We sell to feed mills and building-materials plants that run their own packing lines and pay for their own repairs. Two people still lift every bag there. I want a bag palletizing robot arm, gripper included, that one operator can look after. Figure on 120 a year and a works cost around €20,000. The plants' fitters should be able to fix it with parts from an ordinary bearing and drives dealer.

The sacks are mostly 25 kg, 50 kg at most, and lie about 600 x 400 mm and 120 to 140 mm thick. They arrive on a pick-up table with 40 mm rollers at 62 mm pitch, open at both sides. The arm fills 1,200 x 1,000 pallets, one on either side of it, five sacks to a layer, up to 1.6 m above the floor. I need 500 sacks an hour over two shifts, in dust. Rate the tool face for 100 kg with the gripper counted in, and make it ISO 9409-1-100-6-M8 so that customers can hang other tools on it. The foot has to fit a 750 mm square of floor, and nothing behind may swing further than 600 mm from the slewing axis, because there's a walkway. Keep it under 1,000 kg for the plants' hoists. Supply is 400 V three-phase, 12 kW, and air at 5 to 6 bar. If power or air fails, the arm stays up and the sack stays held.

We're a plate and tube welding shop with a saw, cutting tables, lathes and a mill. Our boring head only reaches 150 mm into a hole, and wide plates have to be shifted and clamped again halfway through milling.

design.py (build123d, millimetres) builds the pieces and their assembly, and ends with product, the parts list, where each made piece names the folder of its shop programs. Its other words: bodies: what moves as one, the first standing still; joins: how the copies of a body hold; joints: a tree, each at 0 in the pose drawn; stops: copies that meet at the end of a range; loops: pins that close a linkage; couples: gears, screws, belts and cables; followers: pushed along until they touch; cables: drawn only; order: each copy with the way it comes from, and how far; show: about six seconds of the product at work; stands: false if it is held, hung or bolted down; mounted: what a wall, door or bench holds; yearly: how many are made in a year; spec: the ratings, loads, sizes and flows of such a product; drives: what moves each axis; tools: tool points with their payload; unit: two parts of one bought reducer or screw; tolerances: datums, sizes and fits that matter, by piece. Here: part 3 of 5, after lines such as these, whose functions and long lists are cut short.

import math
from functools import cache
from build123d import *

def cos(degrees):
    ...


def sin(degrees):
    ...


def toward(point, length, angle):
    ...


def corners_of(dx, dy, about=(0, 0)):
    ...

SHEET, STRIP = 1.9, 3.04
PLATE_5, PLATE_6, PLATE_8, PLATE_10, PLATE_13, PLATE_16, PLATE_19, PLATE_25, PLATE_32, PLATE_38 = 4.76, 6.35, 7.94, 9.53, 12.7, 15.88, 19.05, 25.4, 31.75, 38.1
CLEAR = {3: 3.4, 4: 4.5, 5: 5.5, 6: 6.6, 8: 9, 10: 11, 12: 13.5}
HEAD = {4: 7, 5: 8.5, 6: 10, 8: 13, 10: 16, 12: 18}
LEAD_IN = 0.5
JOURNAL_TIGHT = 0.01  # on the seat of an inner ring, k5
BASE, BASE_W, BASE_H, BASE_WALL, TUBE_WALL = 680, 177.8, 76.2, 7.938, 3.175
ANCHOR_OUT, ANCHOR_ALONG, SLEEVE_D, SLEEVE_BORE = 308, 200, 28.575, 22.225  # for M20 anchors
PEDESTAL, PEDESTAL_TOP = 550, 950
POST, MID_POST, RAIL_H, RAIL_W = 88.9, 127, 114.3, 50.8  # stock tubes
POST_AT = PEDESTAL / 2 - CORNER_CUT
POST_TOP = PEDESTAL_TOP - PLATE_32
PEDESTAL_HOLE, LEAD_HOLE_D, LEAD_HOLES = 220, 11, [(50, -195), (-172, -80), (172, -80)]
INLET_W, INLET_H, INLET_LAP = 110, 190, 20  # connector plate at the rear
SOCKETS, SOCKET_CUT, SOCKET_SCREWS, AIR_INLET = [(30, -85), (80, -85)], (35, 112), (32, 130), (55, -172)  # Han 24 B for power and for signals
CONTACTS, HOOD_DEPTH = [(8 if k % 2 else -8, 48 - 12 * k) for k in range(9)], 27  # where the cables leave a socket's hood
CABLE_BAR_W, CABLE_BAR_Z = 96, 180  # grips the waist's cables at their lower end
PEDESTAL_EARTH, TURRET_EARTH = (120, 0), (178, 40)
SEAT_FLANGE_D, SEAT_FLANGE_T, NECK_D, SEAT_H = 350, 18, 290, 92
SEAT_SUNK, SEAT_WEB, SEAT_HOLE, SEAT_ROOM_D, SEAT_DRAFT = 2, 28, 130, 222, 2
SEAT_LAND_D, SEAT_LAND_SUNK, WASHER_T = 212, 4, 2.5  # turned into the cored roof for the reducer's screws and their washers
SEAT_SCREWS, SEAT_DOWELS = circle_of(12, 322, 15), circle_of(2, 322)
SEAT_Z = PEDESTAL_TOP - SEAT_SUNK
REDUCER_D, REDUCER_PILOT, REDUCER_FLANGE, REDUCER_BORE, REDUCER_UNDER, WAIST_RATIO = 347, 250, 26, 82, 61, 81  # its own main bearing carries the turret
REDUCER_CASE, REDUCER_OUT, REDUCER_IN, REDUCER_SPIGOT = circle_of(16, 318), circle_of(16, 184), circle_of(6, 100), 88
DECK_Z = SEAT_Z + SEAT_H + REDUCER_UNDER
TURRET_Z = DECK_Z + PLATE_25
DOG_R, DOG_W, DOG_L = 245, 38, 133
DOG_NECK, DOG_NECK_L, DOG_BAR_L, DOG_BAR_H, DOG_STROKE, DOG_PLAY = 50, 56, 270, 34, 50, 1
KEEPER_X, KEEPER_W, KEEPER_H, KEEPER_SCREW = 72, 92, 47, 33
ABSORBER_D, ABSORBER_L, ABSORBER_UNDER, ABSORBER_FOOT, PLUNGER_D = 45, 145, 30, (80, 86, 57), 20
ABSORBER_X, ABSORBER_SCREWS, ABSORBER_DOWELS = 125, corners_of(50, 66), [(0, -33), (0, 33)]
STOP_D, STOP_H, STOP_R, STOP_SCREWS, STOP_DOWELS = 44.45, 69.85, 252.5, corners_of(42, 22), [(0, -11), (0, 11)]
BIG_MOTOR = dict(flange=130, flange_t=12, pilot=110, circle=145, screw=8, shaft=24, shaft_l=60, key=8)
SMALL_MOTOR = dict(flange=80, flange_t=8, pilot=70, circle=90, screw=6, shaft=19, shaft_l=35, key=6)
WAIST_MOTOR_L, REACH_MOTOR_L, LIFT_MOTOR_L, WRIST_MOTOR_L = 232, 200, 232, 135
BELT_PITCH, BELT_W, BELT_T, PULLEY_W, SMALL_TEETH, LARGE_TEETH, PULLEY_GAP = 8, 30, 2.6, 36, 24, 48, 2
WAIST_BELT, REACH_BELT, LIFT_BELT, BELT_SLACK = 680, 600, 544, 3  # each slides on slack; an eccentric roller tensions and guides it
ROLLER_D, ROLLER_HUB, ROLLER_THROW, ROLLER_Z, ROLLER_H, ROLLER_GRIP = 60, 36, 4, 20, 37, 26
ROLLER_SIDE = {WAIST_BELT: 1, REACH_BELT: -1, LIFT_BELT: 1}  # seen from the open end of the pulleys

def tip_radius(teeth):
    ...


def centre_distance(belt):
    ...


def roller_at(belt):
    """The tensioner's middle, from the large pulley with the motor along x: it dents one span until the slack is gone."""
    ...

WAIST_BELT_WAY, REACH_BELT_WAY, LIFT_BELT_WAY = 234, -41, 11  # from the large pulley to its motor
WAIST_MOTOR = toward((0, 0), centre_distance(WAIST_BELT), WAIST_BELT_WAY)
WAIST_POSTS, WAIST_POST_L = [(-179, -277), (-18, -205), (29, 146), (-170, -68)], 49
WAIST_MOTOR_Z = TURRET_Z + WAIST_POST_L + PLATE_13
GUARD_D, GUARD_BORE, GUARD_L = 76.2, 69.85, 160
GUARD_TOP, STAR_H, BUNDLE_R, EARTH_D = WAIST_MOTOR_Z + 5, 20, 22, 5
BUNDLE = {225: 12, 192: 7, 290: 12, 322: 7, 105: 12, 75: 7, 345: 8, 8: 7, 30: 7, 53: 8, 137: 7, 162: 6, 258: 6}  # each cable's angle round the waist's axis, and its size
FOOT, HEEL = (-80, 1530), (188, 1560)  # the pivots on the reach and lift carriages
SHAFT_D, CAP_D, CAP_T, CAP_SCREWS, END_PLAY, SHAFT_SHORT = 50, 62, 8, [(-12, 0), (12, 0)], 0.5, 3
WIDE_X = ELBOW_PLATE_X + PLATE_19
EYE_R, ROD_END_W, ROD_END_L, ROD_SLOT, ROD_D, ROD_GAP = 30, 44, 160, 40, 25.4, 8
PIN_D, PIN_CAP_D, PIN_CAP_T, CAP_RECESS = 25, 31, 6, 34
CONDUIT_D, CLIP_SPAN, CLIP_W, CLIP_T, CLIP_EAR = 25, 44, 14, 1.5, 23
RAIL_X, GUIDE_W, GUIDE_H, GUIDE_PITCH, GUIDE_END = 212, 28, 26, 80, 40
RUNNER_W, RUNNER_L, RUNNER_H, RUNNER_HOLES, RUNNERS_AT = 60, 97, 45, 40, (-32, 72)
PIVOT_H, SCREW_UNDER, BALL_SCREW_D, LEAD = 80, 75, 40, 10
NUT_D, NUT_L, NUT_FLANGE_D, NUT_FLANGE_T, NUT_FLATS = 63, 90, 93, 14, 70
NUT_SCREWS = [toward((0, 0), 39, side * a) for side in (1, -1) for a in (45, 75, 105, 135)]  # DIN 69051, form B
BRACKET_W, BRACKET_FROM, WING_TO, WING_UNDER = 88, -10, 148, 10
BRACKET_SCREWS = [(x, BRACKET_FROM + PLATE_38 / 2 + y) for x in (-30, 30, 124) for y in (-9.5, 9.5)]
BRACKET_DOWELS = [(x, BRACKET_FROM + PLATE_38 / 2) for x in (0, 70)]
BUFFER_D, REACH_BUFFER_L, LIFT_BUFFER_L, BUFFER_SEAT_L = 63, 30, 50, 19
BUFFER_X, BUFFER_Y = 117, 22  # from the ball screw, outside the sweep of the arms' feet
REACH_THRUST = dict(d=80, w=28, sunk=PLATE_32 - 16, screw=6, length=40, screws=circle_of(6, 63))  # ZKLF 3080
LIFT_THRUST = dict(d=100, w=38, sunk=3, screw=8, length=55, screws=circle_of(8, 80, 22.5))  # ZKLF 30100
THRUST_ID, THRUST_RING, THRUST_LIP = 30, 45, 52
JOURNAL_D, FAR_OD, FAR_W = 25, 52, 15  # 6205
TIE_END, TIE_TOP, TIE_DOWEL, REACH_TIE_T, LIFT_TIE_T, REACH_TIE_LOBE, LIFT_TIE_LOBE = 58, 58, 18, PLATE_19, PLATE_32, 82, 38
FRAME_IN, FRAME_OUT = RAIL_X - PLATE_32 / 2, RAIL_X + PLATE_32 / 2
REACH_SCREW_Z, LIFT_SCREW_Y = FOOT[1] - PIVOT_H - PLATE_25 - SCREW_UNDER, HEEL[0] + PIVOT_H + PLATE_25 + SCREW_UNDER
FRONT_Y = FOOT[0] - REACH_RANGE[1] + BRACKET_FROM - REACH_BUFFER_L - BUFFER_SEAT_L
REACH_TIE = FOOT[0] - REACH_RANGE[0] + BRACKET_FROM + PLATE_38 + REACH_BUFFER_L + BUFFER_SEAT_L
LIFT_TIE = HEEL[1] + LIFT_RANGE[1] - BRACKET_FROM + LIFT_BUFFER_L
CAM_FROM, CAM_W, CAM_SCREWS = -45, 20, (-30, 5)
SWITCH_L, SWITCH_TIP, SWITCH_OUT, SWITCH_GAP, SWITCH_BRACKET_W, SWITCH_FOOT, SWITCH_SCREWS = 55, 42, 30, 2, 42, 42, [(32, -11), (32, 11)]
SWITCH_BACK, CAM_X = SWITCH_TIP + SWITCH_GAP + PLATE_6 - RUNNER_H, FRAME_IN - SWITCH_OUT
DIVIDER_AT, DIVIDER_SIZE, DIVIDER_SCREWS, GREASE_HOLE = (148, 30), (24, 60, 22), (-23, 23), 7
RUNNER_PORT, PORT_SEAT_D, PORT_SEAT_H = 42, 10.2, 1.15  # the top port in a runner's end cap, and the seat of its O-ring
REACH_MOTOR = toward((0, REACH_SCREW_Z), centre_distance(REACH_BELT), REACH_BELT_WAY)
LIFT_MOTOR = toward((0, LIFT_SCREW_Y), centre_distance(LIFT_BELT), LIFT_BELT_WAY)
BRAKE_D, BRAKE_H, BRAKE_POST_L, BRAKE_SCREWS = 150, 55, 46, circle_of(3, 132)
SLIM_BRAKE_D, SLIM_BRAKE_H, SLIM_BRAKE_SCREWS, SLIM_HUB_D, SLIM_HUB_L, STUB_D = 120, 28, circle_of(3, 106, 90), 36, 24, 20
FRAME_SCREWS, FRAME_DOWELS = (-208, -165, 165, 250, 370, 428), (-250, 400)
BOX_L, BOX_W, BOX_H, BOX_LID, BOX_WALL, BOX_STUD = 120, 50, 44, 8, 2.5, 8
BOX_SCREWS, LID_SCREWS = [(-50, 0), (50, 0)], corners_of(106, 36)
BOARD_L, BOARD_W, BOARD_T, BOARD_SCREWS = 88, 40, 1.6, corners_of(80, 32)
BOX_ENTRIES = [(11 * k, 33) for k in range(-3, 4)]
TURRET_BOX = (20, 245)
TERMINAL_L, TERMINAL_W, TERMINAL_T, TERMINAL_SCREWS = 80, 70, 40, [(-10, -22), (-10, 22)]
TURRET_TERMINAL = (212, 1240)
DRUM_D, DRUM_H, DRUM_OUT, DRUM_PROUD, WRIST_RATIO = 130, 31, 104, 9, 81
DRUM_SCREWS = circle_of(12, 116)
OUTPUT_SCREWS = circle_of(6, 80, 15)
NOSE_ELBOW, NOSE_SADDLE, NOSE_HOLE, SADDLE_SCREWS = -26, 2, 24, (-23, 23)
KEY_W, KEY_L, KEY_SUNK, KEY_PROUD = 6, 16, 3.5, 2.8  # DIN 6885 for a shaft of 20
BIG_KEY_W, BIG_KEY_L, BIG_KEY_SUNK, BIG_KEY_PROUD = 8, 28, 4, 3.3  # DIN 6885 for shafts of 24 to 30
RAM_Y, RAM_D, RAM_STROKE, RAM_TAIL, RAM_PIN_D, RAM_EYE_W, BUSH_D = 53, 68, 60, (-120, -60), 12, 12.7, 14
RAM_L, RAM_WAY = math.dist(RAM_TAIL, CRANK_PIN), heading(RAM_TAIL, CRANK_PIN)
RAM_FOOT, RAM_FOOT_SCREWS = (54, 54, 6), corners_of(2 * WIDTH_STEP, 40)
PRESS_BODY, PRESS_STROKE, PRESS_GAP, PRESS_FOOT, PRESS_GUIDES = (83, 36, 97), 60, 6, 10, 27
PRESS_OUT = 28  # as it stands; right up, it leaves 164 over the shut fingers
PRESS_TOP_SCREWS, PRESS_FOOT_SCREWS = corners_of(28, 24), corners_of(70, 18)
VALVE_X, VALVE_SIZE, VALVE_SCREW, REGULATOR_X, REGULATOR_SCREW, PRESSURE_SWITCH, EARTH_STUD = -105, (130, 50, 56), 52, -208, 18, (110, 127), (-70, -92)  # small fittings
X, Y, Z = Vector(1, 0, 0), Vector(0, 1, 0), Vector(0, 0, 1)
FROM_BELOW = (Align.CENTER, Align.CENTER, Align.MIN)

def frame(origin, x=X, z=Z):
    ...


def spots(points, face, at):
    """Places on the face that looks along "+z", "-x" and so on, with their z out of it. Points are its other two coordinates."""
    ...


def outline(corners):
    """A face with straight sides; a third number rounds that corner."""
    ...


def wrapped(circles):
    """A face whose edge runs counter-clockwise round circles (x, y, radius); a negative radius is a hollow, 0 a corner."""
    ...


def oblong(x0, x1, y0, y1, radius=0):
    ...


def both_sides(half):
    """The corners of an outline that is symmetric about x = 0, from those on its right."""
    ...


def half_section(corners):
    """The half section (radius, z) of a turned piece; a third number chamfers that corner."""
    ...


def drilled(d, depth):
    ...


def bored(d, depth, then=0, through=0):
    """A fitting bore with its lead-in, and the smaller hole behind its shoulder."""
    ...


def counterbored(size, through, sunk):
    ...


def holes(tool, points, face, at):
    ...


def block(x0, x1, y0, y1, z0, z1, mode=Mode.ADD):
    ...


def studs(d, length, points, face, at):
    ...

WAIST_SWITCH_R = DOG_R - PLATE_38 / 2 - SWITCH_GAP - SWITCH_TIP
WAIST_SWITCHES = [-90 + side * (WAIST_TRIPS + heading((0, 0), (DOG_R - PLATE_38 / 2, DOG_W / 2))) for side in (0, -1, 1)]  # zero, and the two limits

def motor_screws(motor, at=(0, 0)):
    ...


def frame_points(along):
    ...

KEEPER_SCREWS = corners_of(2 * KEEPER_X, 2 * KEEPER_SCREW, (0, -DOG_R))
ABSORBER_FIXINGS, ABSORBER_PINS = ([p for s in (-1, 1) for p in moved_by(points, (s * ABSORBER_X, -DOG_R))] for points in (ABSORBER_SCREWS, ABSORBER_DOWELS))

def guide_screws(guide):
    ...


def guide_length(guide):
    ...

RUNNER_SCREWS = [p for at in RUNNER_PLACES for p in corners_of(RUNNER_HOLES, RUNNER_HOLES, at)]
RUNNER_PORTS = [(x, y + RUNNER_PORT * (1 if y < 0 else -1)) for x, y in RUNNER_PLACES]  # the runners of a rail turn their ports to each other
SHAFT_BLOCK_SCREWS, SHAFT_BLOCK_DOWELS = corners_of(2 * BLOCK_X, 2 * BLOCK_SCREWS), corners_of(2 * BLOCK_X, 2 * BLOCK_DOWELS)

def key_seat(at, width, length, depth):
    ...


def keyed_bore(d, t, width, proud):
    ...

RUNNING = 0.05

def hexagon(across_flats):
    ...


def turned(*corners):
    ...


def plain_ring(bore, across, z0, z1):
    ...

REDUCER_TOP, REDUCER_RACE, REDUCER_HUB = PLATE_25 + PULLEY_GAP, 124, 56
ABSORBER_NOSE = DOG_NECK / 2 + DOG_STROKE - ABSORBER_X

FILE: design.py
def make_plunger():
    with BuildPart() as plunger:
        studs(PLUNGER_D, 2 * DOG_STROKE, [(0, -ABSORBER_UNDER)], "+x", ABSORBER_NOSE - DOG_STROKE)
    return plunger.part


def make_drum_case():
    """The wrist's reducer hangs from z = 0."""
    r = DRUM_OUT / 2 + RUNNING
    with BuildPart() as case:
        revolve(half_section([(r, -DRUM_H), (DRUM_D / 2, -DRUM_H, 1), (DRUM_D / 2, 0), (SMALL_MOTOR["pilot"] / 2, 0), (SMALL_MOTOR["pilot"] / 2, 5, LEAD_IN), (18, 5), (18, -17), (22, -17),
                              (22, -22), (r + 2, -22), (r + 2, -27), (r, -27)]), Axis.Z)
        holes(drilled(CLEAR[6], DRUM_H), DRUM_SCREWS, "+z", 0)
    return case.part


def make_drum_output():
    low, r = -DRUM_H - DRUM_PROUD, DRUM_OUT / 2
    with BuildPart() as output:
        revolve(half_section([(0, low), (r, low, LEAD_IN), (r, RUNNING - 27), (r + 2, RUNNING - 27), (r + 2, -22 - RUNNING), (0, -22 - RUNNING)]), Axis.Z)
        holes(drilled(6, 13), OUTPUT_SCREWS, "-z", low)
    return output.part

def make_drum_input():
    r, bore = 18 - RUNNING, SMALL_MOTOR["shaft"] / 2
    with BuildPart() as hub:
        revolve(half_section([(0, RUNNING - 22), (r + 4, RUNNING - 22), (r + 4, -17 - RUNNING), (r, -17 - RUNNING), (r, 4), (bore, 4, LEAD_IN), (bore, -20), (0, -20)]), Axis.Z)
        block(0, bore + KEY_PROUD, -KEY_W / 2, KEY_W / 2, -20, 4, Mode.SUBTRACT)
    return hub.part


def motor_plugs(motor, length, way):
    """Where the power and the encoder cable leave, along way * z."""
    side = motor["flange"] / 2 + 10
    return [(0.14 * motor["flange"], side, length - 62 + 16 * way), (-0.16 * motor["flange"], side, length - 18 + 12 * way)]


def make_motor(motor, length):
    """An AC servo with brake and encoder. Its flange lies on z = 0 and its shaft points down."""
    half, core, journal = motor["flange"] / 2, 0.27 * motor["flange"], motor["shaft"] / 2 + 3
    corner = half * math.sqrt(2) - motor["circle"] / 2 + HEAD[motor["screw"]] / 2 + 2
    with BuildPart() as case:
        with BuildSketch() as flange:
            Rectangle(2 * half, 2 * half)
            chamfer(flange.vertices(), 0.13 * half)
        extrude(amount=motor["flange_t"])
        with BuildSketch() as stator:
            Rectangle(2 * half - 2, 2 * half - 2)
            chamfer(stator.vertices(), corner * math.sqrt(2) - 1)
        extrude(amount=length - 34)
        studs(1.6 * half, length, [(0, 0)], "+z", 0)
        studs(motor["pilot"], 4, [(0, 0)], "-z", 0)
        for (x, y, z), w, h in zip(motor_plugs(motor, length, 0), (12, 8), (16, 12)):
            block(x - w, x + w, 0.7 * half, y + 10, z - h, z + h)
        holes(drilled(CLEAR[motor["screw"]], motor["flange_t"]), motor_screws(motor), "-z", 0)
        revolve(half_section([(0, -4), (journal, -4), (journal, 18), (core, 18), (core, length - 60), (journal, length - 60), (journal, length - 10), (0, length - 10)]), Axis.Z, mode=Mode.SUBTRACT)
    return case.part


def make_rotor(motor, length):
    r, core, journal, key = motor["shaft"] / 2, 0.27 * motor["flange"] - 1, motor["shaft"] / 2 + 3 - RUNNING, motor["key"]
    with BuildPart() as rotor:
        revolve(half_section([(0, -motor["shaft_l"]), (r, -motor["shaft_l"], 1), (r, -4), (journal, -4), (journal, 18 + RUNNING), (core, 18 + RUNNING), (core, length - 60 - RUNNING),
                              (journal, length - 60 - RUNNING), (journal, length - 11), (0, length - 11)]), Axis.Z)
        block(0, r + KEY_PROUD - 0.3, -key / 2, key / 2, 2 - motor["shaft_l"], -0.4 * motor["shaft_l"])
    return rotor.part


def toothed(teeth):
    with BuildSketch() as wheel:
        Circle(tip_radius(teeth))
        with PolarLocations(tip_radius(teeth) - 0.8, teeth):
            Circle(2.55, mode=Mode.SUBTRACT)
    return wheel.sketch


def keyed_pulley(teeth, bore, flanged):
    with BuildPart() as pulley:
        extrude(toothed(teeth), PULLEY_W)
        if flanged:
            studs(2 * tip_radius(teeth) + 6, 2, [(0, 0)], "-z", PULLEY_W)
        keyed_bore(bore, PULLEY_W, BIG_KEY_W, BIG_KEY_PROUD)
        holes(drilled(6, tip_radius(teeth)), [(0, PULLEY_W / 2)], "-x", -tip_radius(teeth))
    return pulley.part


def make_motor_pulley():
    return keyed_pulley(SMALL_TEETH, BIG_MOTOR["shaft"], True)


def make_screw_pulley():
    return keyed_pulley(LARGE_TEETH, JOURNAL_D, False)


def make_waist_pulley():
    with BuildPart() as pulley:
        extrude(toothed(LARGE_TEETH), PULLEY_W)
        holes(bored(REDUCER_SPIGOT, 5, REDUCER_BORE, PULLEY_W), [(0, 0)], "-z", 0)
        holes(counterbored(6, PULLEY_W, 7), REDUCER_IN, "+z", PULLEY_W)
    return pulley.part


def make_belt(length):
    """From the large pulley along x; without its teeth"""
    def loop(t):
        wheels = [(0, 0, tip_radius(LARGE_TEETH) + t), (centre_distance(length), 0, tip_radius(SMALL_TEETH) + t), (*roller_at(length), t - BELT_T - ROLLER_D / 2)]
        return wrapped(wheels[::ROLLER_SIDE[length]])

    with BuildPart() as belt:
        extrude(loop(BELT_T) - loop(0), BELT_W / 2, both=True)
    return belt.part


def make_tensioner_hub():
    """A key in its socket turns it about its screw, which then clamps it."""
    r = ROLLER_HUB / 2
    with BuildPart() as hub:
        revolve(half_section([(0, 0), (r, 0, LEAD_IN), (r, ROLLER_Z - 5), (r + 4, ROLLER_Z - 5), (r + 4, ROLLER_Z + 5), (r, ROLLER_Z + 5), (r, ROLLER_H, LEAD_IN), (0, ROLLER_H)]), Axis.Z)
        holes(counterbored(10, ROLLER_H, ROLLER_H - ROLLER_GRIP), [(ROLLER_THROW, 0)], "+z", ROLLER_H)
        extrude(Pos(-11, 0, ROLLER_H) * hexagon(6), -8, mode=Mode.SUBTRACT)
    return hub.part


def make_tensioner_roller():
    r, tread, half = ROLLER_HUB / 2 + RUNNING, ROLLER_D / 2, ROLLER_H - ROLLER_Z
    side = [(r + 4, 5 + RUNNING), (r, 5 + RUNNING), (r, half), (tread + 3, half), (tread + 3, half - 1), (tread, half - 1)]
    return turned(*((x, ROLLER_Z + z) for x, z in side), *((x, ROLLER_Z - z) for x, z in side[::-1]))


def make_cable_star():
    """A slit grommet that grips each cable. One sits in the top of the guard and one in the cable bar, and the cables twist between them."""
    with BuildPart() as star:
        Cylinder(GUARD_BORE / 2 + 0.2, STAR_H, align=FROM_BELOW)
        holes(drilled(EARTH_D, STAR_H), [(0, 0)], "+z", STAR_H)
        for angle, d in BUNDLE.items():
            holes(drilled(d, STAR_H), [toward((0, 0), BUNDLE_R, angle)], "+z", STAR_H)
    return star.part


def make_grommet():
    r = LEAD_HOLE_D / 2 + 0.15
    return turned((2.25, -10), (r, -10, 1), (r, 0), (r + 2, 0), (r + 2, 2, 1), (2.25, 2))


def guide_section(play):
    w = GUIDE_W / 2 + play
    return Plane.XZ * outline(both_sides([(w, 0), (w, 8 + play), (w - 4, 11 + play), (w - 4, 17 - play), (w, 20 - play), (w, GUIDE_H + play)]))


def make_guide(guide):
    with BuildPart() as rail:
        extrude(guide_section(0), guide_length(guide), dir=Y)
        holes(counterbored(8, GUIDE_H, 12), [(0, y - guide[0]) for y in guide_screws(guide)], "+z", GUIDE_H)
    return rail.part


def make_runner():
    w, end = RUNNER_W / 2, RUNNER_L / 2
    with BuildPart() as runner:
        block(-w, w, 13 - end, end - 13, 6, RUNNER_H)
        block(1 - w, w - 1, -end, end, 6, RUNNER_H - 2)  # end caps and wipers
        studs(13, 2, [(0, RUNNER_PORT)], "+z", RUNNER_H - 2)
        extrude(guide_section(RUNNING), end, both=True, mode=Mode.SUBTRACT)
        holes(drilled(PORT_SEAT_D, PORT_SEAT_H), [(0, RUNNER_PORT)], "+z", RUNNER_H)
        holes(drilled(3, RUNNER_H - GUIDE_H), [(0, RUNNER_PORT)], "+z", RUNNER_H)
        holes(drilled(8, 11), corners_of(RUNNER_HOLES, RUNNER_HOLES), "+z", RUNNER_H)
    return runner.part


LOCK_NUT_T = 16
BRAKE_AT = -PLATE_25 - BRAKE_POST_L - PLATE_10
STUB_AT = REACH_TIE - FRONT_Y + FAR_W + END_PLAY
REACH_DRIVE = dict(plate=PLATE_32, thrust=REACH_THRUST, far=REACH_TIE - FRONT_Y, tie=REACH_TIE_T, stub=SLIM_HUB_L, end=-PLATE_32 - PULLEY_GAP - PULLEY_W,
                   keys=[-PLATE_32 - PULLEY_GAP - PULLEY_W / 2])
LIFT_DRIVE = dict(plate=PLATE_25, thrust=LIFT_THRUST, far=LIFT_TIE - TURRET_Z, tie=LIFT_TIE_T, stub=0, end=BRAKE_AT - PULLEY_W,
                  keys=[-PLATE_25 - PULLEY_GAP - PULLEY_W / 2, BRAKE_AT - PULLEY_W / 2])
STUB_KEY = Vector(STUB_D / 2, 0, STUB_AT + SLIM_HUB_L / 2)


def make_ball_screw(drive):
    """With its ends machined; z = 0 is the face of the plate that takes its thrust. The reach screw's brake sits on a stub at its far end."""
    r, shoulder, collar, tip = JOURNAL_D / 2, -drive["plate"] - PULLEY_GAP, drive["thrust"]["w"] - drive["thrust"]["sunk"], drive["far"] + FAR_W + END_PLAY
    seat = (JOURNAL_D + JOURNAL_TIGHT) / 2
    with BuildPart() as screw:
        revolve(half_section([(0, drive["end"]), (r, drive["end"], 1), (r, shoulder), (THRUST_ID / 2, shoulder, LEAD_IN), (THRUST_ID / 2, collar), (BALL_SCREW_D / 2, collar),
                              (BALL_SCREW_D / 2, drive["far"] - 2), (r + 3.5, drive["far"] - 2), (r + 3.5, drive["far"]), (seat, drive["far"]), (seat, tip, 1), (0, tip)]), Axis.Z)
        if drive["stub"]:
            revolve(half_section([(0, tip), (STUB_D / 2, tip), (STUB_D / 2, tip + drive["stub"], LEAD_IN), (0, tip + drive["stub"])]), Axis.Z)
            key_seat(STUB_KEY, KEY_W, KEY_L, KEY_SUNK)
        holes(drilled(8, 18), [(0, 0)], "+z", tip + drive["stub"])
        holes(drilled(8, 18), [(0, 0)], "-z", drive["end"])
        for z in drive["keys"]:
            key_seat(Vector(r, 0, z), BIG_KEY_W, BIG_KEY_L, BIG_KEY_SUNK)
    return screw.part


def make_thrust_inner(thrust):
    return plain_ring(THRUST_ID, THRUST_RING, 0, thrust["w"])


def make_thrust_outer(thrust):
    """With its two rows of balls and its seals, which stand back from the faces."""
    r, lip, out, w = THRUST_RING / 2 + RUNNING, THRUST_LIP / 2, thrust["d"] / 2, thrust["w"]
    with BuildPart() as ring:
        revolve(half_section([(r, 0.3), (lip, 0.3), (lip, 0), (out, 0, LEAD_IN), (out, w, LEAD_IN), (lip, w), (lip, w - 0.3), (r, w - 0.3)]), Axis.Z)
        holes(drilled(CLEAR[thrust["screw"]], w), thrust["screws"], "+z", w)
    return ring.part


def make_ball_nut():
    with BuildPart() as nut:
        with BuildSketch():
            Circle(NUT_FLANGE_D / 2)
            Rectangle(NUT_FLATS, NUT_FLANGE_D, mode=Mode.INTERSECT)
        extrude(amount=NUT_FLANGE_T)
        studs(NUT_D, NUT_L - NUT_FLANGE_T, [(0, 0)], "-z", 0)
        Hole(BALL_SCREW_D / 2 + RUNNING)
        holes(drilled(CLEAR[8], NUT_FLANGE_T), NUT_SCREWS, "+z", NUT_FLANGE_T)
        holes(drilled(6, 8), [(0, NUT_FLANGE_T / 2)], "+y", NUT_FLANGE_D / 2)
        holes(drilled(3, NUT_FLANGE_D / 2), [(0, NUT_FLANGE_T / 2)], "+y", NUT_FLANGE_D / 2)
    return nut.part


def make_lock_nut():
    """Drawn tight on the bench by a pegged socket in its four slots, and locked there by its own grub screws, which are left out"""
    with BuildPart() as nut:
        revolve(half_section([(THRUST_ID / 2, 0), (19, 0), (22.5, 2), (22.5, LOCK_NUT_T), (THRUST_ID / 2, LOCK_NUT_T)]), Axis.Z)
        with PolarLocations(22.5, 4):
            Box(4, 5, 2 * LOCK_NUT_T, mode=Mode.SUBTRACT)
    return nut.part


def make_brake():
    with BuildPart() as brake:
        revolve(half_section([(22, 0), (BRAKE_D / 2, 0), (BRAKE_D / 2, BRAKE_H, 3), (22, BRAKE_H), (22, 14), (58, 14), (58, 5), (22, 5)]), Axis.Z)
        holes(drilled(CLEAR[6], BRAKE_H), BRAKE_SCREWS, "+z", BRAKE_H)
    return brake.part


def make_brake_disc():
    r = 22 - RUNNING
    with BuildPart() as disc:
        revolve(half_section([(JOURNAL_D / 2, 1, LEAD_IN), (r, 1), (r, 5 + RUNNING), (57, 5 + RUNNING), (57, 14 - RUNNING), (r, 14 - RUNNING), (r, PULLEY_W), (JOURNAL_D / 2, PULLEY_W)]), Axis.Z)
        block(0, JOURNAL_D / 2 + BIG_KEY_PROUD, -BIG_KEY_W / 2, BIG_KEY_W / 2, 0, PULLEY_W, Mode.SUBTRACT)
    return disc.part


def make_slim_brake():
    hub, out = SLIM_HUB_D / 2, SLIM_BRAKE_D / 2
    with BuildPart() as brake:
        revolve(half_section([(hub, 0), (out, 0), (out, SLIM_BRAKE_H, 1), (hub, SLIM_BRAKE_H), (hub, 12), (46, 12), (46, 5), (hub, 5)]), Axis.Z)
        holes(counterbored(5, SLIM_BRAKE_H, 6), SLIM_BRAKE_SCREWS, "+z", SLIM_BRAKE_H)
    return brake.part


def make_slim_brake_disc():
    r, low = SLIM_HUB_D / 2 - RUNNING, FAR_W + END_PLAY - REACH_TIE_T
    with BuildPart() as disc:
        revolve(half_section([(STUB_D / 2, low, LEAD_IN), (r, low), (r, 5 + RUNNING), (45, 5 + RUNNING), (45, 12 - RUNNING), (r, 12 - RUNNING), (r, low + SLIM_HUB_L),
                              (STUB_D / 2, low + SLIM_HUB_L)]), Axis.Z)
        block(0, STUB_D / 2 + KEY_PROUD, -KEY_W / 2, KEY_W / 2, low, low + SLIM_HUB_L, Mode.SUBTRACT)
    return disc.part


def make_switch():
    return turned((0, SWITCH_TIP - SWITCH_L), (6, SWITCH_TIP - SWITCH_L, 1), (6, SWITCH_TIP, LEAD_IN), (0, SWITCH_TIP))


def make_socket():
    w, h = SOCKET_CUT[0] / 2, SOCKET_CUT[1] / 2
    with BuildPart() as socket:
        extrude(oblong(-21.5, 21.5, -70, 70, 4), 4)
        extrude(oblong(-w, w, -h, h, 5), 28)
        extrude(oblong(1 - w, w - 1, 1 - h, h - 1, 3), -16)
        extrude(Pos(0, 0, 28) * oblong(3 - w, w - 3, 3 - h, h - 3, 3), -14, mode=Mode.SUBTRACT)
        holes(drilled(CLEAR[4], 4), corners_of(*SOCKET_SCREWS), "+z", 4)
    return socket.part


def make_socket_hood():
    """Covers a socket's terminals and grips each cable in a grommet; the grommets are left out"""
    w, h = SOCKET_CUT[0] / 2, SOCKET_CUT[1] / 2
    with BuildPart() as hood:
        extrude(oblong(-21.5, 21.5, -70, 70, 4), HOOD_DEPTH)
        extrude(oblong(-w, w, -h, h, 3), HOOD_DEPTH - 8, mode=Mode.SUBTRACT)
        holes(drilled(12, 8), CONTACTS, "+z", HOOD_DEPTH)
        holes(drilled(4, 10), corners_of(*SOCKET_SCREWS), "-z", 0)
    return hood.part


def make_air_inlet():
    with BuildPart() as inlet:
        extrude(hexagon(17), 16)
        studs(12, 20, [(0, 0)], "-z", 0)
        Hole(4)
    return inlet.part


def make_box():
    a, b = BOX_L / 2, BOX_W / 2
    with BuildPart() as box:
        extrude(oblong(-a, a, -b, b, 6), BOX_H)
        extrude(Pos(0, 0, BOX_H) * oblong(BOX_WALL - a, a - BOX_WALL, BOX_WALL - b, b - BOX_WALL, 3.5), BOX_WALL - BOX_H, mode=Mode.SUBTRACT)
        studs(10.5, BOX_H, LID_SCREWS, "+z", 0)
        studs(7, BOX_STUD, BOARD_SCREWS, "+z", 0)
        holes(drilled(4, 12), LID_SCREWS, "+z", BOX_H)
        holes(drilled(3, 6), BOARD_SCREWS, "+z", BOX_STUD)
        holes(drilled(CLEAR[4], BOX_WALL), BOX_SCREWS, "-z", 0)
        holes(drilled(8, BOX_WALL), BOX_ENTRIES, "+y", b)
    return box.part


def make_box_lid():
    a, b = BOX_L / 2, BOX_W / 2
    with BuildPart() as lid:
        extrude(oblong(-a, a, -b, b, 6), BOX_LID)
        fillet(lid.edges().group_by(Axis.Z)[-1], 2.5)
        block(14 - a, a - 14, BOX_WALL - b, b - BOX_WALL, 0, BOX_LID - BOX_WALL, Mode.SUBTRACT)
        holes(drilled(CLEAR[4], BOX_LID), LID_SCREWS, "+z", BOX_LID)
    return lid.part


TERMINAL_GLAND = (50, 0, TERMINAL_L / 2 + 12)


def make_terminal():
    """A heavy-duty connector housing: the conduit enters at +z, the single leads at -z."""
    with BuildPart() as housing:
        extrude(oblong(0, TERMINAL_W, -TERMINAL_T / 2, TERMINAL_T / 2, 6), TERMINAL_L / 2, both=True)
        extrude(Pos(TERMINAL_GLAND[0], 0) * hexagon(33), TERMINAL_GLAND[2])
        holes(drilled(CLEAR[5], TERMINAL_W), TERMINAL_SCREWS, "-x", 0)
    return housing.part


CLIP_SCREWS = (-CLIP_EAR, CLIP_SPAN + CLIP_EAR)
CLIP_GAP = 0.5


def make_clip_half():
    """Half of a twin clip: the rod lies on z, the conduit beside it along x."""
    with BuildPart() as clip:
        with BuildSketch():
            with Locations((0, 0), (CLIP_SPAN, 0)):
                Circle(ROD_D / 2 + CLIP_T)
            with Locations((CLIP_SPAN / 2, 0)):
                Rectangle(CLIP_SPAN + 2 * CLIP_EAR + 12, 2 * (CLIP_GAP + CLIP_T))
            with Locations((0, 0), (CLIP_SPAN, 0)):
                Circle(ROD_D / 2, mode=Mode.SUBTRACT)
        extrude(amount=CLIP_W / 2, both=True)
        split(bisect_by=Plane.XZ.offset(-CLIP_GAP), keep=Keep.BOTTOM)
        holes(drilled(CLEAR[5], CLIP_T), [(x, 0) for x in CLIP_SCREWS], "+y", CLIP_GAP + CLIP_T)
    return clip.part


SADDLE_R = CONDUIT_D / 2 + 0.5


def make_saddle():
    ear = SADDLE_SCREWS[1] + 7
    with BuildPart() as saddle:
        block(-ear, ear, -CLIP_W / 2, CLIP_W / 2, 0, CLIP_T)
        for r, mode in ((SADDLE_R + CLIP_T, Mode.ADD), (SADDLE_R, Mode.SUBTRACT)):
            extrude(Plane.XZ * outline([(-r, 0), (r, 0), (r, SADDLE_R + r, r), (-r, SADDLE_R + r, r)]), CLIP_W / 2, both=True, mode=mode)
        holes(drilled(CLEAR[5], CLIP_T), [(x, 0) for x in SADDLE_SCREWS], "+z", CLIP_T)
    return saddle.part


ELBOW_SOCKET = 17


def make_conduit_elbow():
    """Flanged over the hole in the wrist's nose; the conduit leaves along y."""
    ear, r = SADDLE_SCREWS[1] + 6, CONDUIT_D / 2 + 2
    with BuildPart() as elbow:
        extrude(wrapped([(6 - ear, 0, 6), (0, 0, r + 1), (ear - 6, 0, 6), (0, 0, r + 1)]), CLIP_T)
        extrude(oblong(-r, r, -r, ELBOW_SOCKET, 4), SADDLE_R + r)
        holes(drilled(NOSE_HOLE, SADDLE_R + CONDUIT_D / 2), [(0, 0)], "-z", 0)
        holes(drilled(CONDUIT_D - 2, ELBOW_SOCKET), [(0, SADDLE_R)], "+y", ELBOW_SOCKET)
        holes(drilled(CLEAR[5], CLIP_T), [(x, 0) for x in SADDLE_SCREWS], "+z", CLIP_T)
    return elbow.part


RAM_BORE, RAM_ROD, RAM_BODY, RAM_PISTON, RAM_PORTS = 63, 20, (32, 200), (66, 102), (48, 184)
CLEVIS_W, CLEVIS_GAP, RAM_ELBOW = 26, 13, 13
REED_L, REED_W, REED_H, REEDS = 24, 4, 4.5, [sum(RAM_PISTON) / 2 + stroke for stroke in (0, RAM_STROKE)]  # over the piston when open, and when shut


def make_ram_barrel():
    """The rear eye lies on z and the barrel along x; its swivel elbows look down, and a rail on top takes the reed switches."""
    with BuildPart() as barrel:
        extrude(wrapped([(0, 0, 12), (RAM_BODY[0], -12, 0), (RAM_BODY[0], 12, 0)]), RAM_EYE_W / 2, both=True)
        Hole(RAM_PIN_D / 2 + RUNNING)
        studs(RAM_D, RAM_BODY[1] - RAM_BODY[0], [(0, 0)], "+x", RAM_BODY[0])
        studs(14, RAM_D / 2 + RAM_ELBOW, [(x, 0) for x in RAM_PORTS], "-y", 0)
        block(RAM_PORTS[0], RAM_PORTS[1], 0, RAM_D / 2 + 2, -REED_W, REED_W)
        block(RAM_PORTS[0], RAM_PORTS[1], RAM_D / 2, RAM_D / 2 + 2, -REED_W / 2, REED_W / 2, Mode.SUBTRACT)
        holes(drilled(RAM_BORE, RAM_PISTON[1] - RAM_PISTON[0] + RAM_STROKE), [(0, 0)], "-x", RAM_PISTON[0])
        holes(drilled(RAM_ROD + 2 * RUNNING, 60), [(0, 0)], "+x", RAM_BODY[1])
    return barrel.part


def make_reed_switch():
    with BuildPart() as reed:
        block(-REED_L / 2, REED_L / 2, 0, REED_H, -REED_W / 2, REED_W / 2)
    return reed.part


def make_ram_rod():
    with BuildPart() as piston:
        studs(RAM_BORE - 2 * RUNNING, RAM_PISTON[1] - RAM_PISTON[0], [(0, 0)], "+x", RAM_PISTON[0])
        studs(RAM_ROD, RAM_L - 40 - RAM_PISTON[0], [(0, 0)], "+x", RAM_PISTON[0])
        extrude(wrapped([(RAM_L, 0, 12), (RAM_L - 44, 12, 0), (RAM_L - 44, -12, 0)]), CLEVIS_W / 2, both=True)
        block(RAM_L - 27, RAM_L + 12, -12, 12, -CLEVIS_GAP / 2, CLEVIS_GAP / 2, Mode.SUBTRACT)
        holes(drilled(RAM_PIN_D, CLEVIS_W), [(RAM_L, 0)], "+z", CLEVIS_W / 2)
    return piston.part


def make_clevis_pin():
    r, groove = RAM_PIN_D / 2 - 0.02, -CLEVIS_W - 0.1
    return turned((0, groove - 4), (r, groove - 4, LEAD_IN), (r, groove - 1.15), (4.5, groove - 1.15), (4.5, groove), (r, groove), (r, 0), (9, 0), (9, 4, LEAD_IN), (0, 4))


def make_e_clip():
    with BuildPart() as clip:
        with BuildSketch():
            Circle(18.5 / 2)
            Circle(4.5, mode=Mode.SUBTRACT)
            Rectangle(10, 7.6, align=(Align.MIN, Align.CENTER), mode=Mode.SUBTRACT)
        extrude(amount=1.1)
    return clip.part


def make_ram_foot():
    """Its pin lies on z, and its sole looks along y at the gripper's plate."""
    (w, d, t), sole = RAM_FOOT, -RAM_TAIL[1] - PLATE_16
    with BuildPart() as foot:
        extrude(wrapped([(0, 0, 12), (w / 2 - 3, sole - t, 0), (3 - w / 2, sole - t, 0)]), CLEVIS_W / 2, both=True)
        block(-w / 2, w / 2, -12, sole - t, -CLEVIS_GAP / 2, CLEVIS_GAP / 2, Mode.SUBTRACT)
        block(-w / 2, w / 2, sole - t, sole, -d / 2, d / 2)
        Hole(RAM_PIN_D / 2)
        holes(drilled(CLEAR[6], t), RAM_FOOT_SCREWS, "+y", sole)
    return foot.part


PRESS_END = -PRESS_BODY[2] - PRESS_GAP - PRESS_FOOT - PRESS_OUT


def make_press_body():
    w, d, h = PRESS_BODY
    with BuildPart() as body:
        extrude(oblong(-w / 2, w / 2, -d / 2, d / 2, 2), -h)
        holes(drilled(10 + 2 * RUNNING, h - 2), [(-PRESS_GUIDES, 0), (0, 0), (PRESS_GUIDES, 0)], "-z", -h)
        holes(drilled(20, PRESS_STROKE + 12), [(0, 0)], "+z", -16)
        holes(drilled(5, 14), PRESS_TOP_SCREWS, "+z", 0)
    return body.part


def make_press_ram():
    w, d, h = PRESS_BODY
    with BuildPart() as ram:
        extrude(Pos(0, 0, PRESS_END) * oblong(1 - w / 2, w / 2 - 1, 3 - d / 2, d / 2 - 3, 2), PRESS_FOOT)
        studs(10, -PRESS_END - PRESS_OUT - 4, [(-PRESS_GUIDES, 0), (PRESS_GUIDES, 0)], "+z", PRESS_END)
        studs(10, -PRESS_END - PRESS_OUT - 16, [(0, 0)], "+z", PRESS_END)
        studs(20 - 2 * RUNNING, 12, [(0, 0)], "-z", -16 - PRESS_OUT)
        holes(drilled(5, PRESS_FOOT), PRESS_FOOT_SCREWS, "-z", PRESS_END)
    return ram.part


VALVE_GLAND = (24, 12, 29)  # low enough for the conduit to turn flat under the wrist


def make_valves():
    """x along the beam, y up, z out of it."""
    w, d, h = VALVE_SIZE
    with BuildPart() as valves:
        block(-w / 2, w / 2, -h / 2, h / 2, 0, 24)
        for y in (-h / 2, 2):
            block(-44, -4, y, y + h / 2 - 2, 24, d)
        block(VALVE_GLAND[0] - 21, VALVE_GLAND[0] + 21, -h / 2, -12, 24, d)
        block(VALVE_GLAND[0] - 21, VALVE_GLAND[0] + 21, -12, h / 2, 8, d, Mode.SUBTRACT)
        extrude(Plane.XZ.offset(12) * Pos(VALVE_GLAND[0], VALVE_GLAND[2]) * hexagon(33), VALVE_GLAND[1] + 12, dir=Y)
        holes(drilled(CLEAR[5], 24), [(s * VALVE_SCREW, 0) for s in (-1, 1)], "-z", 0)
    return valves.part


def make_regulator():
    with BuildPart() as regulator:
        block(-25, 25, -20, 20, 0, 4)
        block(-12, 12, -20, 20, 4, 44)
        studs(22, 26, [(0, 31)], "+y", 20)  # knob
        studs(22, 22, [(0, 31)], "-y", -20)  # filter bowl
        studs(36, 10, [(0, 0)], "+z", 44)  # gauge
        holes(drilled(CLEAR[5], 4), [(s * REGULATOR_SCREW, 0) for s in (-1, 1)], "-z", 0)
    return regulator.part


LUG_L, LUG_T = 24, 1


def make_earth_lug():
    with BuildPart() as lug:
        extrude(wrapped([(0, 0, 5), (0, 12 - LUG_L, 2.5)]), LUG_T)
        Hole(CLEAR[5] / 2)
        studs(5, 14, [(0, 2.5)], "-y", 14 - LUG_L)
    return lug.part


MANIFOLD_W, MANIFOLD_PORTS = 21, (-22, -10, 2)


def make_grease_manifold():
    """Its nipples look out along x, and its lines leave along z."""
    with BuildPart() as manifold:
        block(0, MANIFOLD_W, -28, 8, -30, 30)
        studs(7, 12, [(y, 0) for y in MANIFOLD_PORTS], "+x", MANIFOLD_W)
        holes(drilled(CLEAR[5], MANIFOLD_W), TERMINAL_SCREWS, "-x", 0)
    return manifold.part


def make_grease_divider():
    """Shares what enters at its top among the four runners and the ball nut of one carriage."""
    w, d, h = DIVIDER_SIZE
    with BuildPart() as divider:
        Box(w, d, h, align=FROM_BELOW)
        holes(drilled(CLEAR[5], h), [(0, y) for y in DIVIDER_SCREWS], "+z", h)
    return divider.part


def make_pressure_switch():
    with BuildPart() as switch:
        block(-32, 32, -10, 10, 0, 4)
        block(-20, 20, -10, 10, 4, 24)
        holes(drilled(CLEAR[4], 4), [(-26, 0), (26, 0)], "-z", 0)
    return switch.part


# ---- Where each copy stands, in the order of assembly
# Cap screws are of class 12.9 and the others of 10.9; all but those of covers and lids are set with thread locker.

PLACES, BODIES, JOINS, STANDARD = {}, {"base": []}, [], {}


def way_of(place, way=Z):
    return (place * Pos(way)).position - place.position


def put(piece, body, places, way=None, travel=100):
    """Places copies on a body, and gives the step that brings them: from way, or else from their own +z."""
    places = places if isinstance(places, list) else [places]
    before = PLACES.setdefault(piece, [])
    names = [f"{piece}-{len(before) + k + 1}" for k in range(len(places))]
    before += places
    BODIES.setdefault(body, []).extend(names)
    return {"put": names, "from": way or way_of(places[0]), "travel": travel}


def together(*steps):
    return {**steps[0], "put": [name for step in steps for name in step["put"]]}


def aside(name, steps, way, travel):
    return [{"group": name, "steps": steps}, {"put": ["@" + name], "from": way, "travel": travel}]


def by_path(step, *moves):
    return {"put": step["put"], "path": list(moves)}


def join(how, step, *others):
    JOINS.extend([a, b, how] for a in step["put"] for other in others for b in other["put"])
    return step


SCREW_NAMES = {"ISO4762": "Cap screw", "ISO10642": "Countersunk screw", "ISO7380": "Button screw", "ISO7045": "Pan screw", "ISO4026": "Set screw"}


def screws(size, length, body, base, points, face, at, standard="ISO4762", beyond=0):
    piece = f"{SCREW_NAMES[standard]} M{size}x{length}"
    STANDARD[piece] = (standard, size, length)
    return put(piece, body, [base * p for p in spots(points, face, at)], travel=length + beyond + 2)


def bearing(name, turning, housed, place, way=None):
    """Both rings of a bearing: the inner on the body that turns in it, the outer on the one that houses it."""
    return together(put(name + " inner", turning, place, way), put(name + " outer", housed, place))


def rings(step):
    return [{"put": [name]} for name in step["put"]]


HERE, FLIP = Location(), Rot(0, 180, 0)
SIDES = (HERE, FLIP)
QUARTERS = [Rot(0, 0, 90 * k) for k in range(4)]


def pivot(point, angle=0):
    """A place on a pivot of the arm: x along a link, z along the robot's x."""
    return frame((0, *point), (0, cos(angle), sin(angle)), X)


INLET = frame((MID_POST / 2, PEDESTAL / 2 + PLATE_5, BASE_H + RAIL_H + INLET_H), X, -Y)


def fit_earth(body, place):
    return [put("Earth lug", body, place, travel=10), screws(5, 10, body, place, [(0, 0)], "+z", LUG_T, "ISO7380")]


def fit_pedestal():
    edge = PEDESTAL / 2
    tubes = [put("Base tube", "base", q * frame(((BASE - BASE_W) / 2, 0, BASE_H / 2), X, Y), Z) for q in QUARTERS]
    steps = list(tubes)
    for k, q in enumerate(QUARTERS):
        join("weld", tubes[k], tubes[k - 1])
        steps.append(join("weld", put("Anchor sleeve", "base", [q * Pos(ANCHOR_OUT, s * ANCHOR_ALONG) for s in (-1, 1)]), tubes[k]))
    posts = [join("weld", put("Corner post", "base", q * Pos(POST_AT, -POST_AT, BASE_H) * Rot(0, 0, -45)), tubes[k], tubes[k - 1]) for k, q in enumerate(QUARTERS)]
    steps += posts
    plate = put("Pedestal plate", "base", Pos(0, 0, POST_TOP))
    lowers, middles, top = [], [], [plate]
    for k, q in enumerate(QUARTERS):
        ends = (posts[k], posts[(k + 1) % 4])
        low, high = (put("Pedestal rail", "base", q * frame((edge - RAIL_W / 2, 0, z), X, Y), way_of(q, X)) for z in (BASE_H + RAIL_H / 2, POST_TOP - RAIL_H / 2))
        middles.append(join("weld", put("Middle post", "base", q * Pos(edge - RAIL_W / 2, 0, BASE_H + RAIL_H), way_of(q, X)), low, high))
        lowers.append(join("weld", low, tubes[k], *ends))
        top.append(join("weld", high, plate, *ends))
        steps += [low, middles[k]]
    join("weld", plate, *posts)
    bar = join("weld", put("Cable bar", "base", Pos(0, 0, CABLE_BAR_Z), travel=800), lowers[0], lowers[2])
    steps += [bar, *aside("pedestal top", top, Z, 150), join("weld", put("Inlet plate", "base", INLET, Y), middles[1], lowers[1]),
              join("press", by_path(put("Cable star", "base", Pos(0, 0, CABLE_BAR_Z - (PLATE_10 + STAR_H) / 2)), Z * 900), bar),
              *(by_path(step, Z * 300, -Y * 600) for step in fit_earth("base", Pos(*PEDESTAL_EARTH, CABLE_BAR_Z) * Rot(0, 0, 180))),
              by_path(put("Socket hood", "base", [INLET * Pos(*p, PLATE_5) for p in SOCKETS]), Z * 200, Y * 100),
              put("Socket", "base", [INLET * p for p in spots(SOCKETS, "-z", 0)]),
              screws(4, 16, "base", INLET, [p for at in SOCKETS for p in corners_of(*SOCKET_SCREWS, at)], "-z", -4),
              put("Air inlet", "base", [INLET * p for p in spots([AIR_INLET], "-z", 0)])]
    return steps


SWITCHES = []


def fit_switch(body, bracket, looks):
    """An inductive switch between two nuts; it looks along the bracket's x, one way or the other."""
    barrel = bracket * frame((0, 0, SWITCH_OUT), Y, X * looks)
    SWITCHES.append(barrel)
    nuts = [put("Switch nut", body, bracket * p) for face, x in (("-x", 0), ("+x", STRIP)) for p in spots([(0, SWITCH_OUT)], face, x)]
    return [*aside(f"switch {len(SWITCHES)}", [put("Switch bracket", body, bracket), put("Switch", body, barrel), *nuts], way_of(bracket), 40),
            screws(5, 12, body, bracket, SWITCH_SCREWS, "+z", STRIP, beyond=48)]


def fit_waist_seat():
    seat, stops = Pos(0, 0, SEAT_Z), [Rot(0, 0, turn) * Pos(0, STOP_R, PEDESTAL_TOP) for turn in (-90, 90)]
    dowels = put("Dowel 10x30", "base", [seat * Pos(*p, -15) for p in SEAT_DOWELS] + [stop * Pos(*p, -15) for stop in stops for p in STOP_DOWELS])
    return [join("press", dowels, {"put": ["Pedestal plate-1"]}), put("Waist seat", "base", seat), screws(12, 40, "base", seat, SEAT_SCREWS, "+z", SEAT_FLANGE_T),
            put("Stop block", "base", stops), *(screws(10, 90, "base", stop, STOP_SCREWS, "+z", STOP_H) for stop in stops),
            join("press", put("Grommet", "base", [Pos(*p, PEDESTAL_TOP) for p in LEAD_HOLES], travel=15), {"put": ["Pedestal plate-1"]}),
            *(step for way in WAIST_SWITCHES for step in fit_switch("base", Rot(0, 0, way) * Pos(WAIST_SWITCH_R, 0, PEDESTAL_TOP), 1))]


def fit_pulley(piece, body, place, bore, way):
    return [put(piece, body, place, way, PULLEY_W + 60), screws(6, 10, body, place, [(0, PULLEY_W / 2)], "-x", -bore / 2 - 10, "ISO4026")]

def fit_motor(name, place, pulley_z, room):
    """A large motor comes from the side that has room, and its pulley passes through the pilot hole."""
    axis = name.lower()
    steps = [together(put(name + " motor", "turret", place), put(name + " rotor", axis + " rotor", place)),
             *fit_pulley("Motor pulley", axis + " rotor", place * Pos(0, 0, pulley_z), BIG_MOTOR["shaft"], -way_of(place))]
    fixings = screws(8, 25, "turret", place, motor_screws(BIG_MOTOR), "+z", BIG_MOTOR["flange_t"])
    return [{"group": axis + " motor", "steps": steps}, {"put": [f"@{axis} motor"], "path": [way_of(place) * 70, room * 500]},
            by_path(fixings, way_of(place) * (LIFT_MOTOR_L + 20), room * 500)]  # with a key 300 long


ROLLERS = {}


def fit_belt(name, length, face, *further):
    """face: the plate at the large pulley, with x toward the motor. The belt slides on, and its tensioner comes from the side."""
    roller = ROLLERS[name.lower()] = face * Pos(*roller_at(length))
    tensioner = together(put("Tensioner hub", "turret", roller), put("Tensioner roller", name.lower() + " roller", roller))
    return [put(name + " belt", "turret", face * Pos(0, 0, ROLLER_Z), travel=PULLEY_W + 30), by_path(tensioner, way_of(face, Y * ROLLER_SIDE[length]) * 40, *further),
            screws(10, 40, "turret", roller, [(ROLLER_THROW, 0)], "+z", ROLLER_GRIP, beyond=ROLLER_H - ROLLER_GRIP)]


TURRET = Pos(0, 0, TURRET_Z)
WAIST_MOTOR_AT = Pos(*WAIST_MOTOR, WAIST_MOTOR_Z)
REACH_MOTOR_AT = frame((REACH_MOTOR[0], FRONT_Y, REACH_MOTOR[1]), -X, Y)
LIFT_MOTOR_AT = frame((*LIFT_MOTOR, TURRET_Z), -X, Z)


UNDER_TURRET, DOG = Pos(0, 0, DECK_Z), frame((0, PLATE_38 / 2 - DOG_R, TURRET_Z), X, -Y)
ABSORBERS = {side: Pos(0, -DOG_R, DECK_Z) * Rot(0, 0, turn) * Pos(ABSORBER_X, 0) for side, turn in (("right", 0), ("left", 180))}


def fit_waist_stop(plate):
    keepers = [frame((s * KEEPER_X - PLATE_38 / 2, -DOG_R, TURRET_Z), Y, X) for s in (1, -1)]
    return [put("Stop dog", "stop dog", DOG, Z, 170), put("Dog keeper", "turret", keepers, Z, 50), screws(12, 50, "turret", UNDER_TURRET, KEEPER_SCREWS, "-z", 0),
            join("press", put("Dowel 10x30", "turret", [UNDER_TURRET * Pos(*p, -15) for p in ABSORBER_PINS[::2]], -Z), plate),
            join("press", put("Diamond pin 10x30", "turret", [UNDER_TURRET * Pos(*p, 15) * FLIP for p in ABSORBER_PINS[1::2]]), plate),
            *(together(put("Shock absorber", "turret", place, -Z, 150), put("Absorber plunger", side + " plunger", place)) for side, place in ABSORBERS.items()),
            screws(12, 50, "turret", TURRET, ABSORBER_FIXINGS, "+z", 0)]


def fit_turret():
    plate = put("Turret plate", "turret", UNDER_TURRET)
    frames = [plate, join("press", put("Dowel 10x30", "turret", [TURRET * Pos(*p, -15) for p in frame_points(FRAME_DOWELS[:1])]), plate),
              join("press", put("Diamond pin 10x30", "turret", [TURRET * Pos(*p, -15) for p in frame_points(FRAME_DOWELS[1:])]), plate),
              put("Side frame", "turret", [frame((x, 0, 0), Y, X) for x in (FRAME_IN, -FRAME_OUT)], Z),
              screws(12, 50, "turret", UNDER_TURRET, frame_points(FRAME_SCREWS), "-z", 0), *fit_waist_stop(plate),
              together(put("Waist reducer case", "turret", UNDER_TURRET, -Z), put("Waist reducer output", "base", UNDER_TURRET), put("Waist reducer input", "waist input", UNDER_TURRET)),
              screws(12, 50, "turret", UNDER_TURRET, REDUCER_CASE, "-z", -REDUCER_FLANGE)]
    pulley = UNDER_TURRET * Pos(0, 0, REDUCER_TOP)
    deck = put("Waist deck", "turret", Pos(0, 0, WAIST_MOTOR_Z - PLATE_13))
    guard = join("weld", put("Cable guard", "turret", Pos(0, 0, GUARD_TOP - GUARD_L), travel=GUARD_L), deck)
    land = SEAT_Z + SEAT_H - SEAT_WEB
    between_posts = [by_path(step, -Z * 400, -Vector(p), Vector(160, -375)) for p in REDUCER_OUT
                     for step in (put("Washer M12", "base", Pos(*p, land - WASHER_T)), screws(12, 55, "base", HERE, [p], "-z", land - WASHER_T))]
    return [*aside("turret frame", frames, Z, 150), *between_posts, *fit_earth("turret", TURRET * Pos(*TURRET_EARTH)),
            put("Waist pulley", "waist input", pulley), screws(6, 40, "waist input", pulley, REDUCER_IN, "+z", PULLEY_W - 7),
            *fit_belt("Waist", WAIST_BELT, TURRET * Rot(0, 0, WAIST_BELT_WAY)),
            put("Deck post", "turret", [TURRET * Pos(*p) for p in WAIST_POSTS]), *aside("waist deck", [deck, guard], Z, GUARD_L),
            screws(10, 80, "turret", HERE, WAIST_POSTS, "+z", WAIST_MOTOR_Z), join("press", put("Cable star", "turret", Pos(0, 0, GUARD_TOP - STAR_H), travel=30), guard)]


REACH_AXIS, LIFT_AXIS = frame((0, FRONT_Y, REACH_SCREW_Z), -X, Y), frame((0, LIFT_SCREW_Y, TURRET_Z), -X, Z)
REACH_CARRIAGE, LIFT_CARRIAGE = Pos(0, FOOT[0], FOOT[1] - PIVOT_H), frame((0, HEEL[0] + PIVOT_H, HEEL[1]), -X, -Y)


def fit_cap(body, place):
    return [put("Pin cap", body, place, travel=10), screws(8, 20, body, place, [(0, 0)], "+z", PIN_CAP_T, "ISO10642")]


def fit_reach_buffer(face, grip, length):
    """On its seat, held by a screw from behind the plate."""
    return [put("Buffer seat", "turret", face, travel=15), put("Reach buffer", "turret", face * Pos(0, 0, BUFFER_SEAT_L), travel=15),
            screws(10, length, "turret", face, [(0, 0)], "-z", -grip, beyond=11)]


def fit_reach_brake(tie):
    face = tie * Pos(0, 0, REACH_TIE_T)
    return [put("Small key", "reach screw", REACH_AXIS * Pos(STUB_KEY - X * KEY_SUNK), way_of(REACH_AXIS, X), 10),
            together(put("Slim brake", "turret", face, travel=40), put("Slim brake disc", "reach screw", face)),
            screws(5, 35, "turret", face, SLIM_BRAKE_SCREWS, "+z", SLIM_BRAKE_H - 6, beyond=6)]


def pulley_at(drive):
    return -drive["plate"] - PULLEY_GAP - PULLEY_W


def fit_screw_drive(name, axis, carriage, drive):
    """The ball screw of a slide with its bearings, tie, far buffer and pulley."""
    slide, screw, along = name.lower() + " carriage", name.lower() + " screw", way_of(axis)
    bracket = carriage * frame((0, BRACKET_FROM + PLATE_38, -PLATE_25 - SCREW_UNDER), X, -Y)
    nut, tie = bracket * Pos(0, 0, PLATE_38), axis * Pos(0, 0, drive["far"])
    spindle = together(put(name + " ball screw", screw, axis), put("Ball nut", slide, nut))
    thrust, sunk, t, is_reach, room = drive["thrust"], drive["thrust"]["sunk"], drive["tie"], drive is REACH_DRIVE, Y + Z - along
    steps = [spindle, put("Nut bracket", slide, bracket, -way_of(bracket), 700), screws(8, 30, slide, nut, NUT_SCREWS, "+z", NUT_FLANGE_T, "ISO7380"),
             put("Grease fitting", slide, nut * spots([(0, NUT_FLANGE_T / 2)], "+y", NUT_FLANGE_D / 2)[0], travel=10),
             {**bearing(name + " thrust bearing", screw, "turret", axis * Pos(0, 0, -sunk), -along), "travel": 170},
             put("Lock nut", screw, axis * Pos(0, 0, -sunk) * FLIP, travel=130),
             put("Large key", screw, [axis * Pos(JOURNAL_D / 2 - BIG_KEY_SUNK, 0, z) for z in drive["keys"]], way_of(axis, X), 10)]
    plate, pad = [put(name + " tie", "turret", tie)], tie * FLIP * Pos(BUFFER_X if is_reach else -BUFFER_X, BUFFER_Y)
    plate += fit_reach_buffer(pad, t - 10, 40) if is_reach else [put("Lift buffer", "turret", pad, travel=20)]
    floating = bearing("Bearing 6205", screw, "turret", tie)
    join("press", rings(floating)[0], rings(spindle)[0])
    ends = []
    for face, x, side in (("+x", FRAME_OUT, "Side frame-2"), ("-x", -FRAME_OUT, "Side frame-1")):
        pins = [tie * p * Pos(0, 0, -50) for p in spots([(s * TIE_DOWEL, t / 2) for s in (-1, 1)], face, x)]
        ends += [join("press", put("Dowel 10x50", "turret", pins, travel=52), {"put": [side]}), screws(10, 50, "turret", tie, [(0, t / 2)], face, x)]
    halves = [by_path(screws(thrust["screw"], thrust["length"], "turret", axis, [p for p in thrust["screws"] if (p[0] > 1) == (s > 0)], "+z", thrust["w"] - sunk),
                      along * (thrust["length"] + 5), way_of(axis, X) * s * 32, room * 700) for s in (1, -1)]
    return [*aside(screw, steps, along, 700), *halves, *aside(name.lower() + " tie", plate, along, 350), *ends, floating, *(fit_reach_brake(tie) if is_reach else []),
            *fit_cap(screw, tie * Pos(0, 0, FAR_W + END_PLAY + drive["stub"])), *fit_pulley("Screw pulley", screw, axis * Pos(0, 0, pulley_at(drive)), JOURNAL_D, -along)]


def divider_place(carriage):
    """On the robot's left."""
    return carriage * Pos(-DIVIDER_AT[0] * way_of(carriage, X).X, DIVIDER_AT[1])


def fit_carriage(name, carriage, rails, guide, blocks, cam_piece, way):
    slide = name.lower() + " carriage"
    runners = [put("Runner", slide, [carriage * Pos(x, y, -PLATE_25 - RUNNER_H) * Rot(0, 0, turn) for x in (RAIL_X, -RAIL_X)], way_of(carriage, -Y), 450)
               for y, turn in zip(RUNNERS_AT[::-1], (180, 0))]
    runners.append(put("Port ring", slide, [carriage * Pos(*p, -PLATE_25 - PORT_SEAT_H / 2) for p in RUNNER_PORTS], travel=10))
    seats = [carriage * frame((side * (WIDE_X - PLATE_25), 0, PIVOT_H), Y * side, X * side) for side in (1, -1)]
    table, cam, divider = put("Carriage", slide, carriage), carriage * Pos(CAM_X * way_of(carriage, X).X, 0, -PLATE_25) * FLIP, divider_place(carriage)
    plate = [table, join("press", put("Dowel 10x30", slide, [carriage * Pos(*p, -15) for p in SHAFT_BLOCK_DOWELS[::2]]), table),
             join("press", put("Diamond pin 10x30", slide, [carriage * Pos(*p, -15) for p in SHAFT_BLOCK_DOWELS[1::2]]), table),
             *(put(piece, slide, seat, way_of(carriage)) for piece, seat in zip(blocks, seats)),
             screws(12, 35, slide, carriage, SHAFT_BLOCK_SCREWS, "-z", 13 - PLATE_25),
             put(cam_piece, slide, cam), screws(5, 16, slide, cam, [(0, y) for y in CAM_SCREWS], "+z", PLATE_6, "ISO10642"),
             *(put("Grease elbow", slide, carriage * Pos(x, y) * Rot(0, 0, 180 * (x > 0)), travel=10) for x, y in RUNNER_PORTS),
             put("Grease divider", slide, divider), screws(5, 30, slide, divider, [(0, y) for y in DIVIDER_SCREWS], "+z", DIVIDER_SIZE[2])]
    return [put(name + " guide", "turret", [rails * Pos(x, guide[0]) for x in (RAIL_X, -RAIL_X)], travel=30),
            screws(8, 30, "turret", rails, frame_points(guide_screws(guide)), "+z", GUIDE_H - 12, beyond=12), *runners, *aside(slide, plate, way, 400),
            screws(8, 25, slide, carriage, RUNNER_SCREWS, "+z", -9), screws(10, 30, slide, carriage, BRACKET_SCREWS, "+z", -11),
            join("press", put("Dowel 10x40", slide, carriage * Pos(*BRACKET_DOWELS[0], -40), travel=42), table),
            join("press", put("Diamond pin 10x40", slide, carriage * frame(BRACKET_DOWELS[1], Y, -Z), way_of(carriage), 42), table)]


def fit_box(body, place):
    return [put("Junction box", body, place), screws(4, 10, body, place, BOX_SCREWS, "+z", BOX_WALL), put("Signal board", body, place * Pos(0, 0, BOX_STUD), travel=BOX_H),
            screws(3, 6, body, place, BOARD_SCREWS, "+z", BOX_STUD + BOARD_T, "ISO7045"), put("Junction box lid", body, place * Pos(0, 0, BOX_H), travel=10),
            screws(4, 16, body, place, LID_SCREWS, "+z", BOX_H + BOX_LID, "ISO7380")]


def fit_terminal(body, place):
    return [put("Terminal housing", body, place, way_of(place, X), 20), screws(5, 80, body, place, TERMINAL_SCREWS, "+x", TERMINAL_W)]


BRAKE_PLATE = Pos(0, LIFT_SCREW_Y, TURRET_Z + BRAKE_AT) * Rot(0, 0, LIFT_BELT_WAY)
TURRET_BOX_AT, TURRET_TERMINAL_AT = TURRET * Pos(*TURRET_BOX) * Rot(0, 0, 180), frame((FRAME_IN, *TURRET_TERMINAL), -X, Z)


MANIFOLD_AT = frame((-FRAME_OUT, *TURRET_TERMINAL), -X, Z)
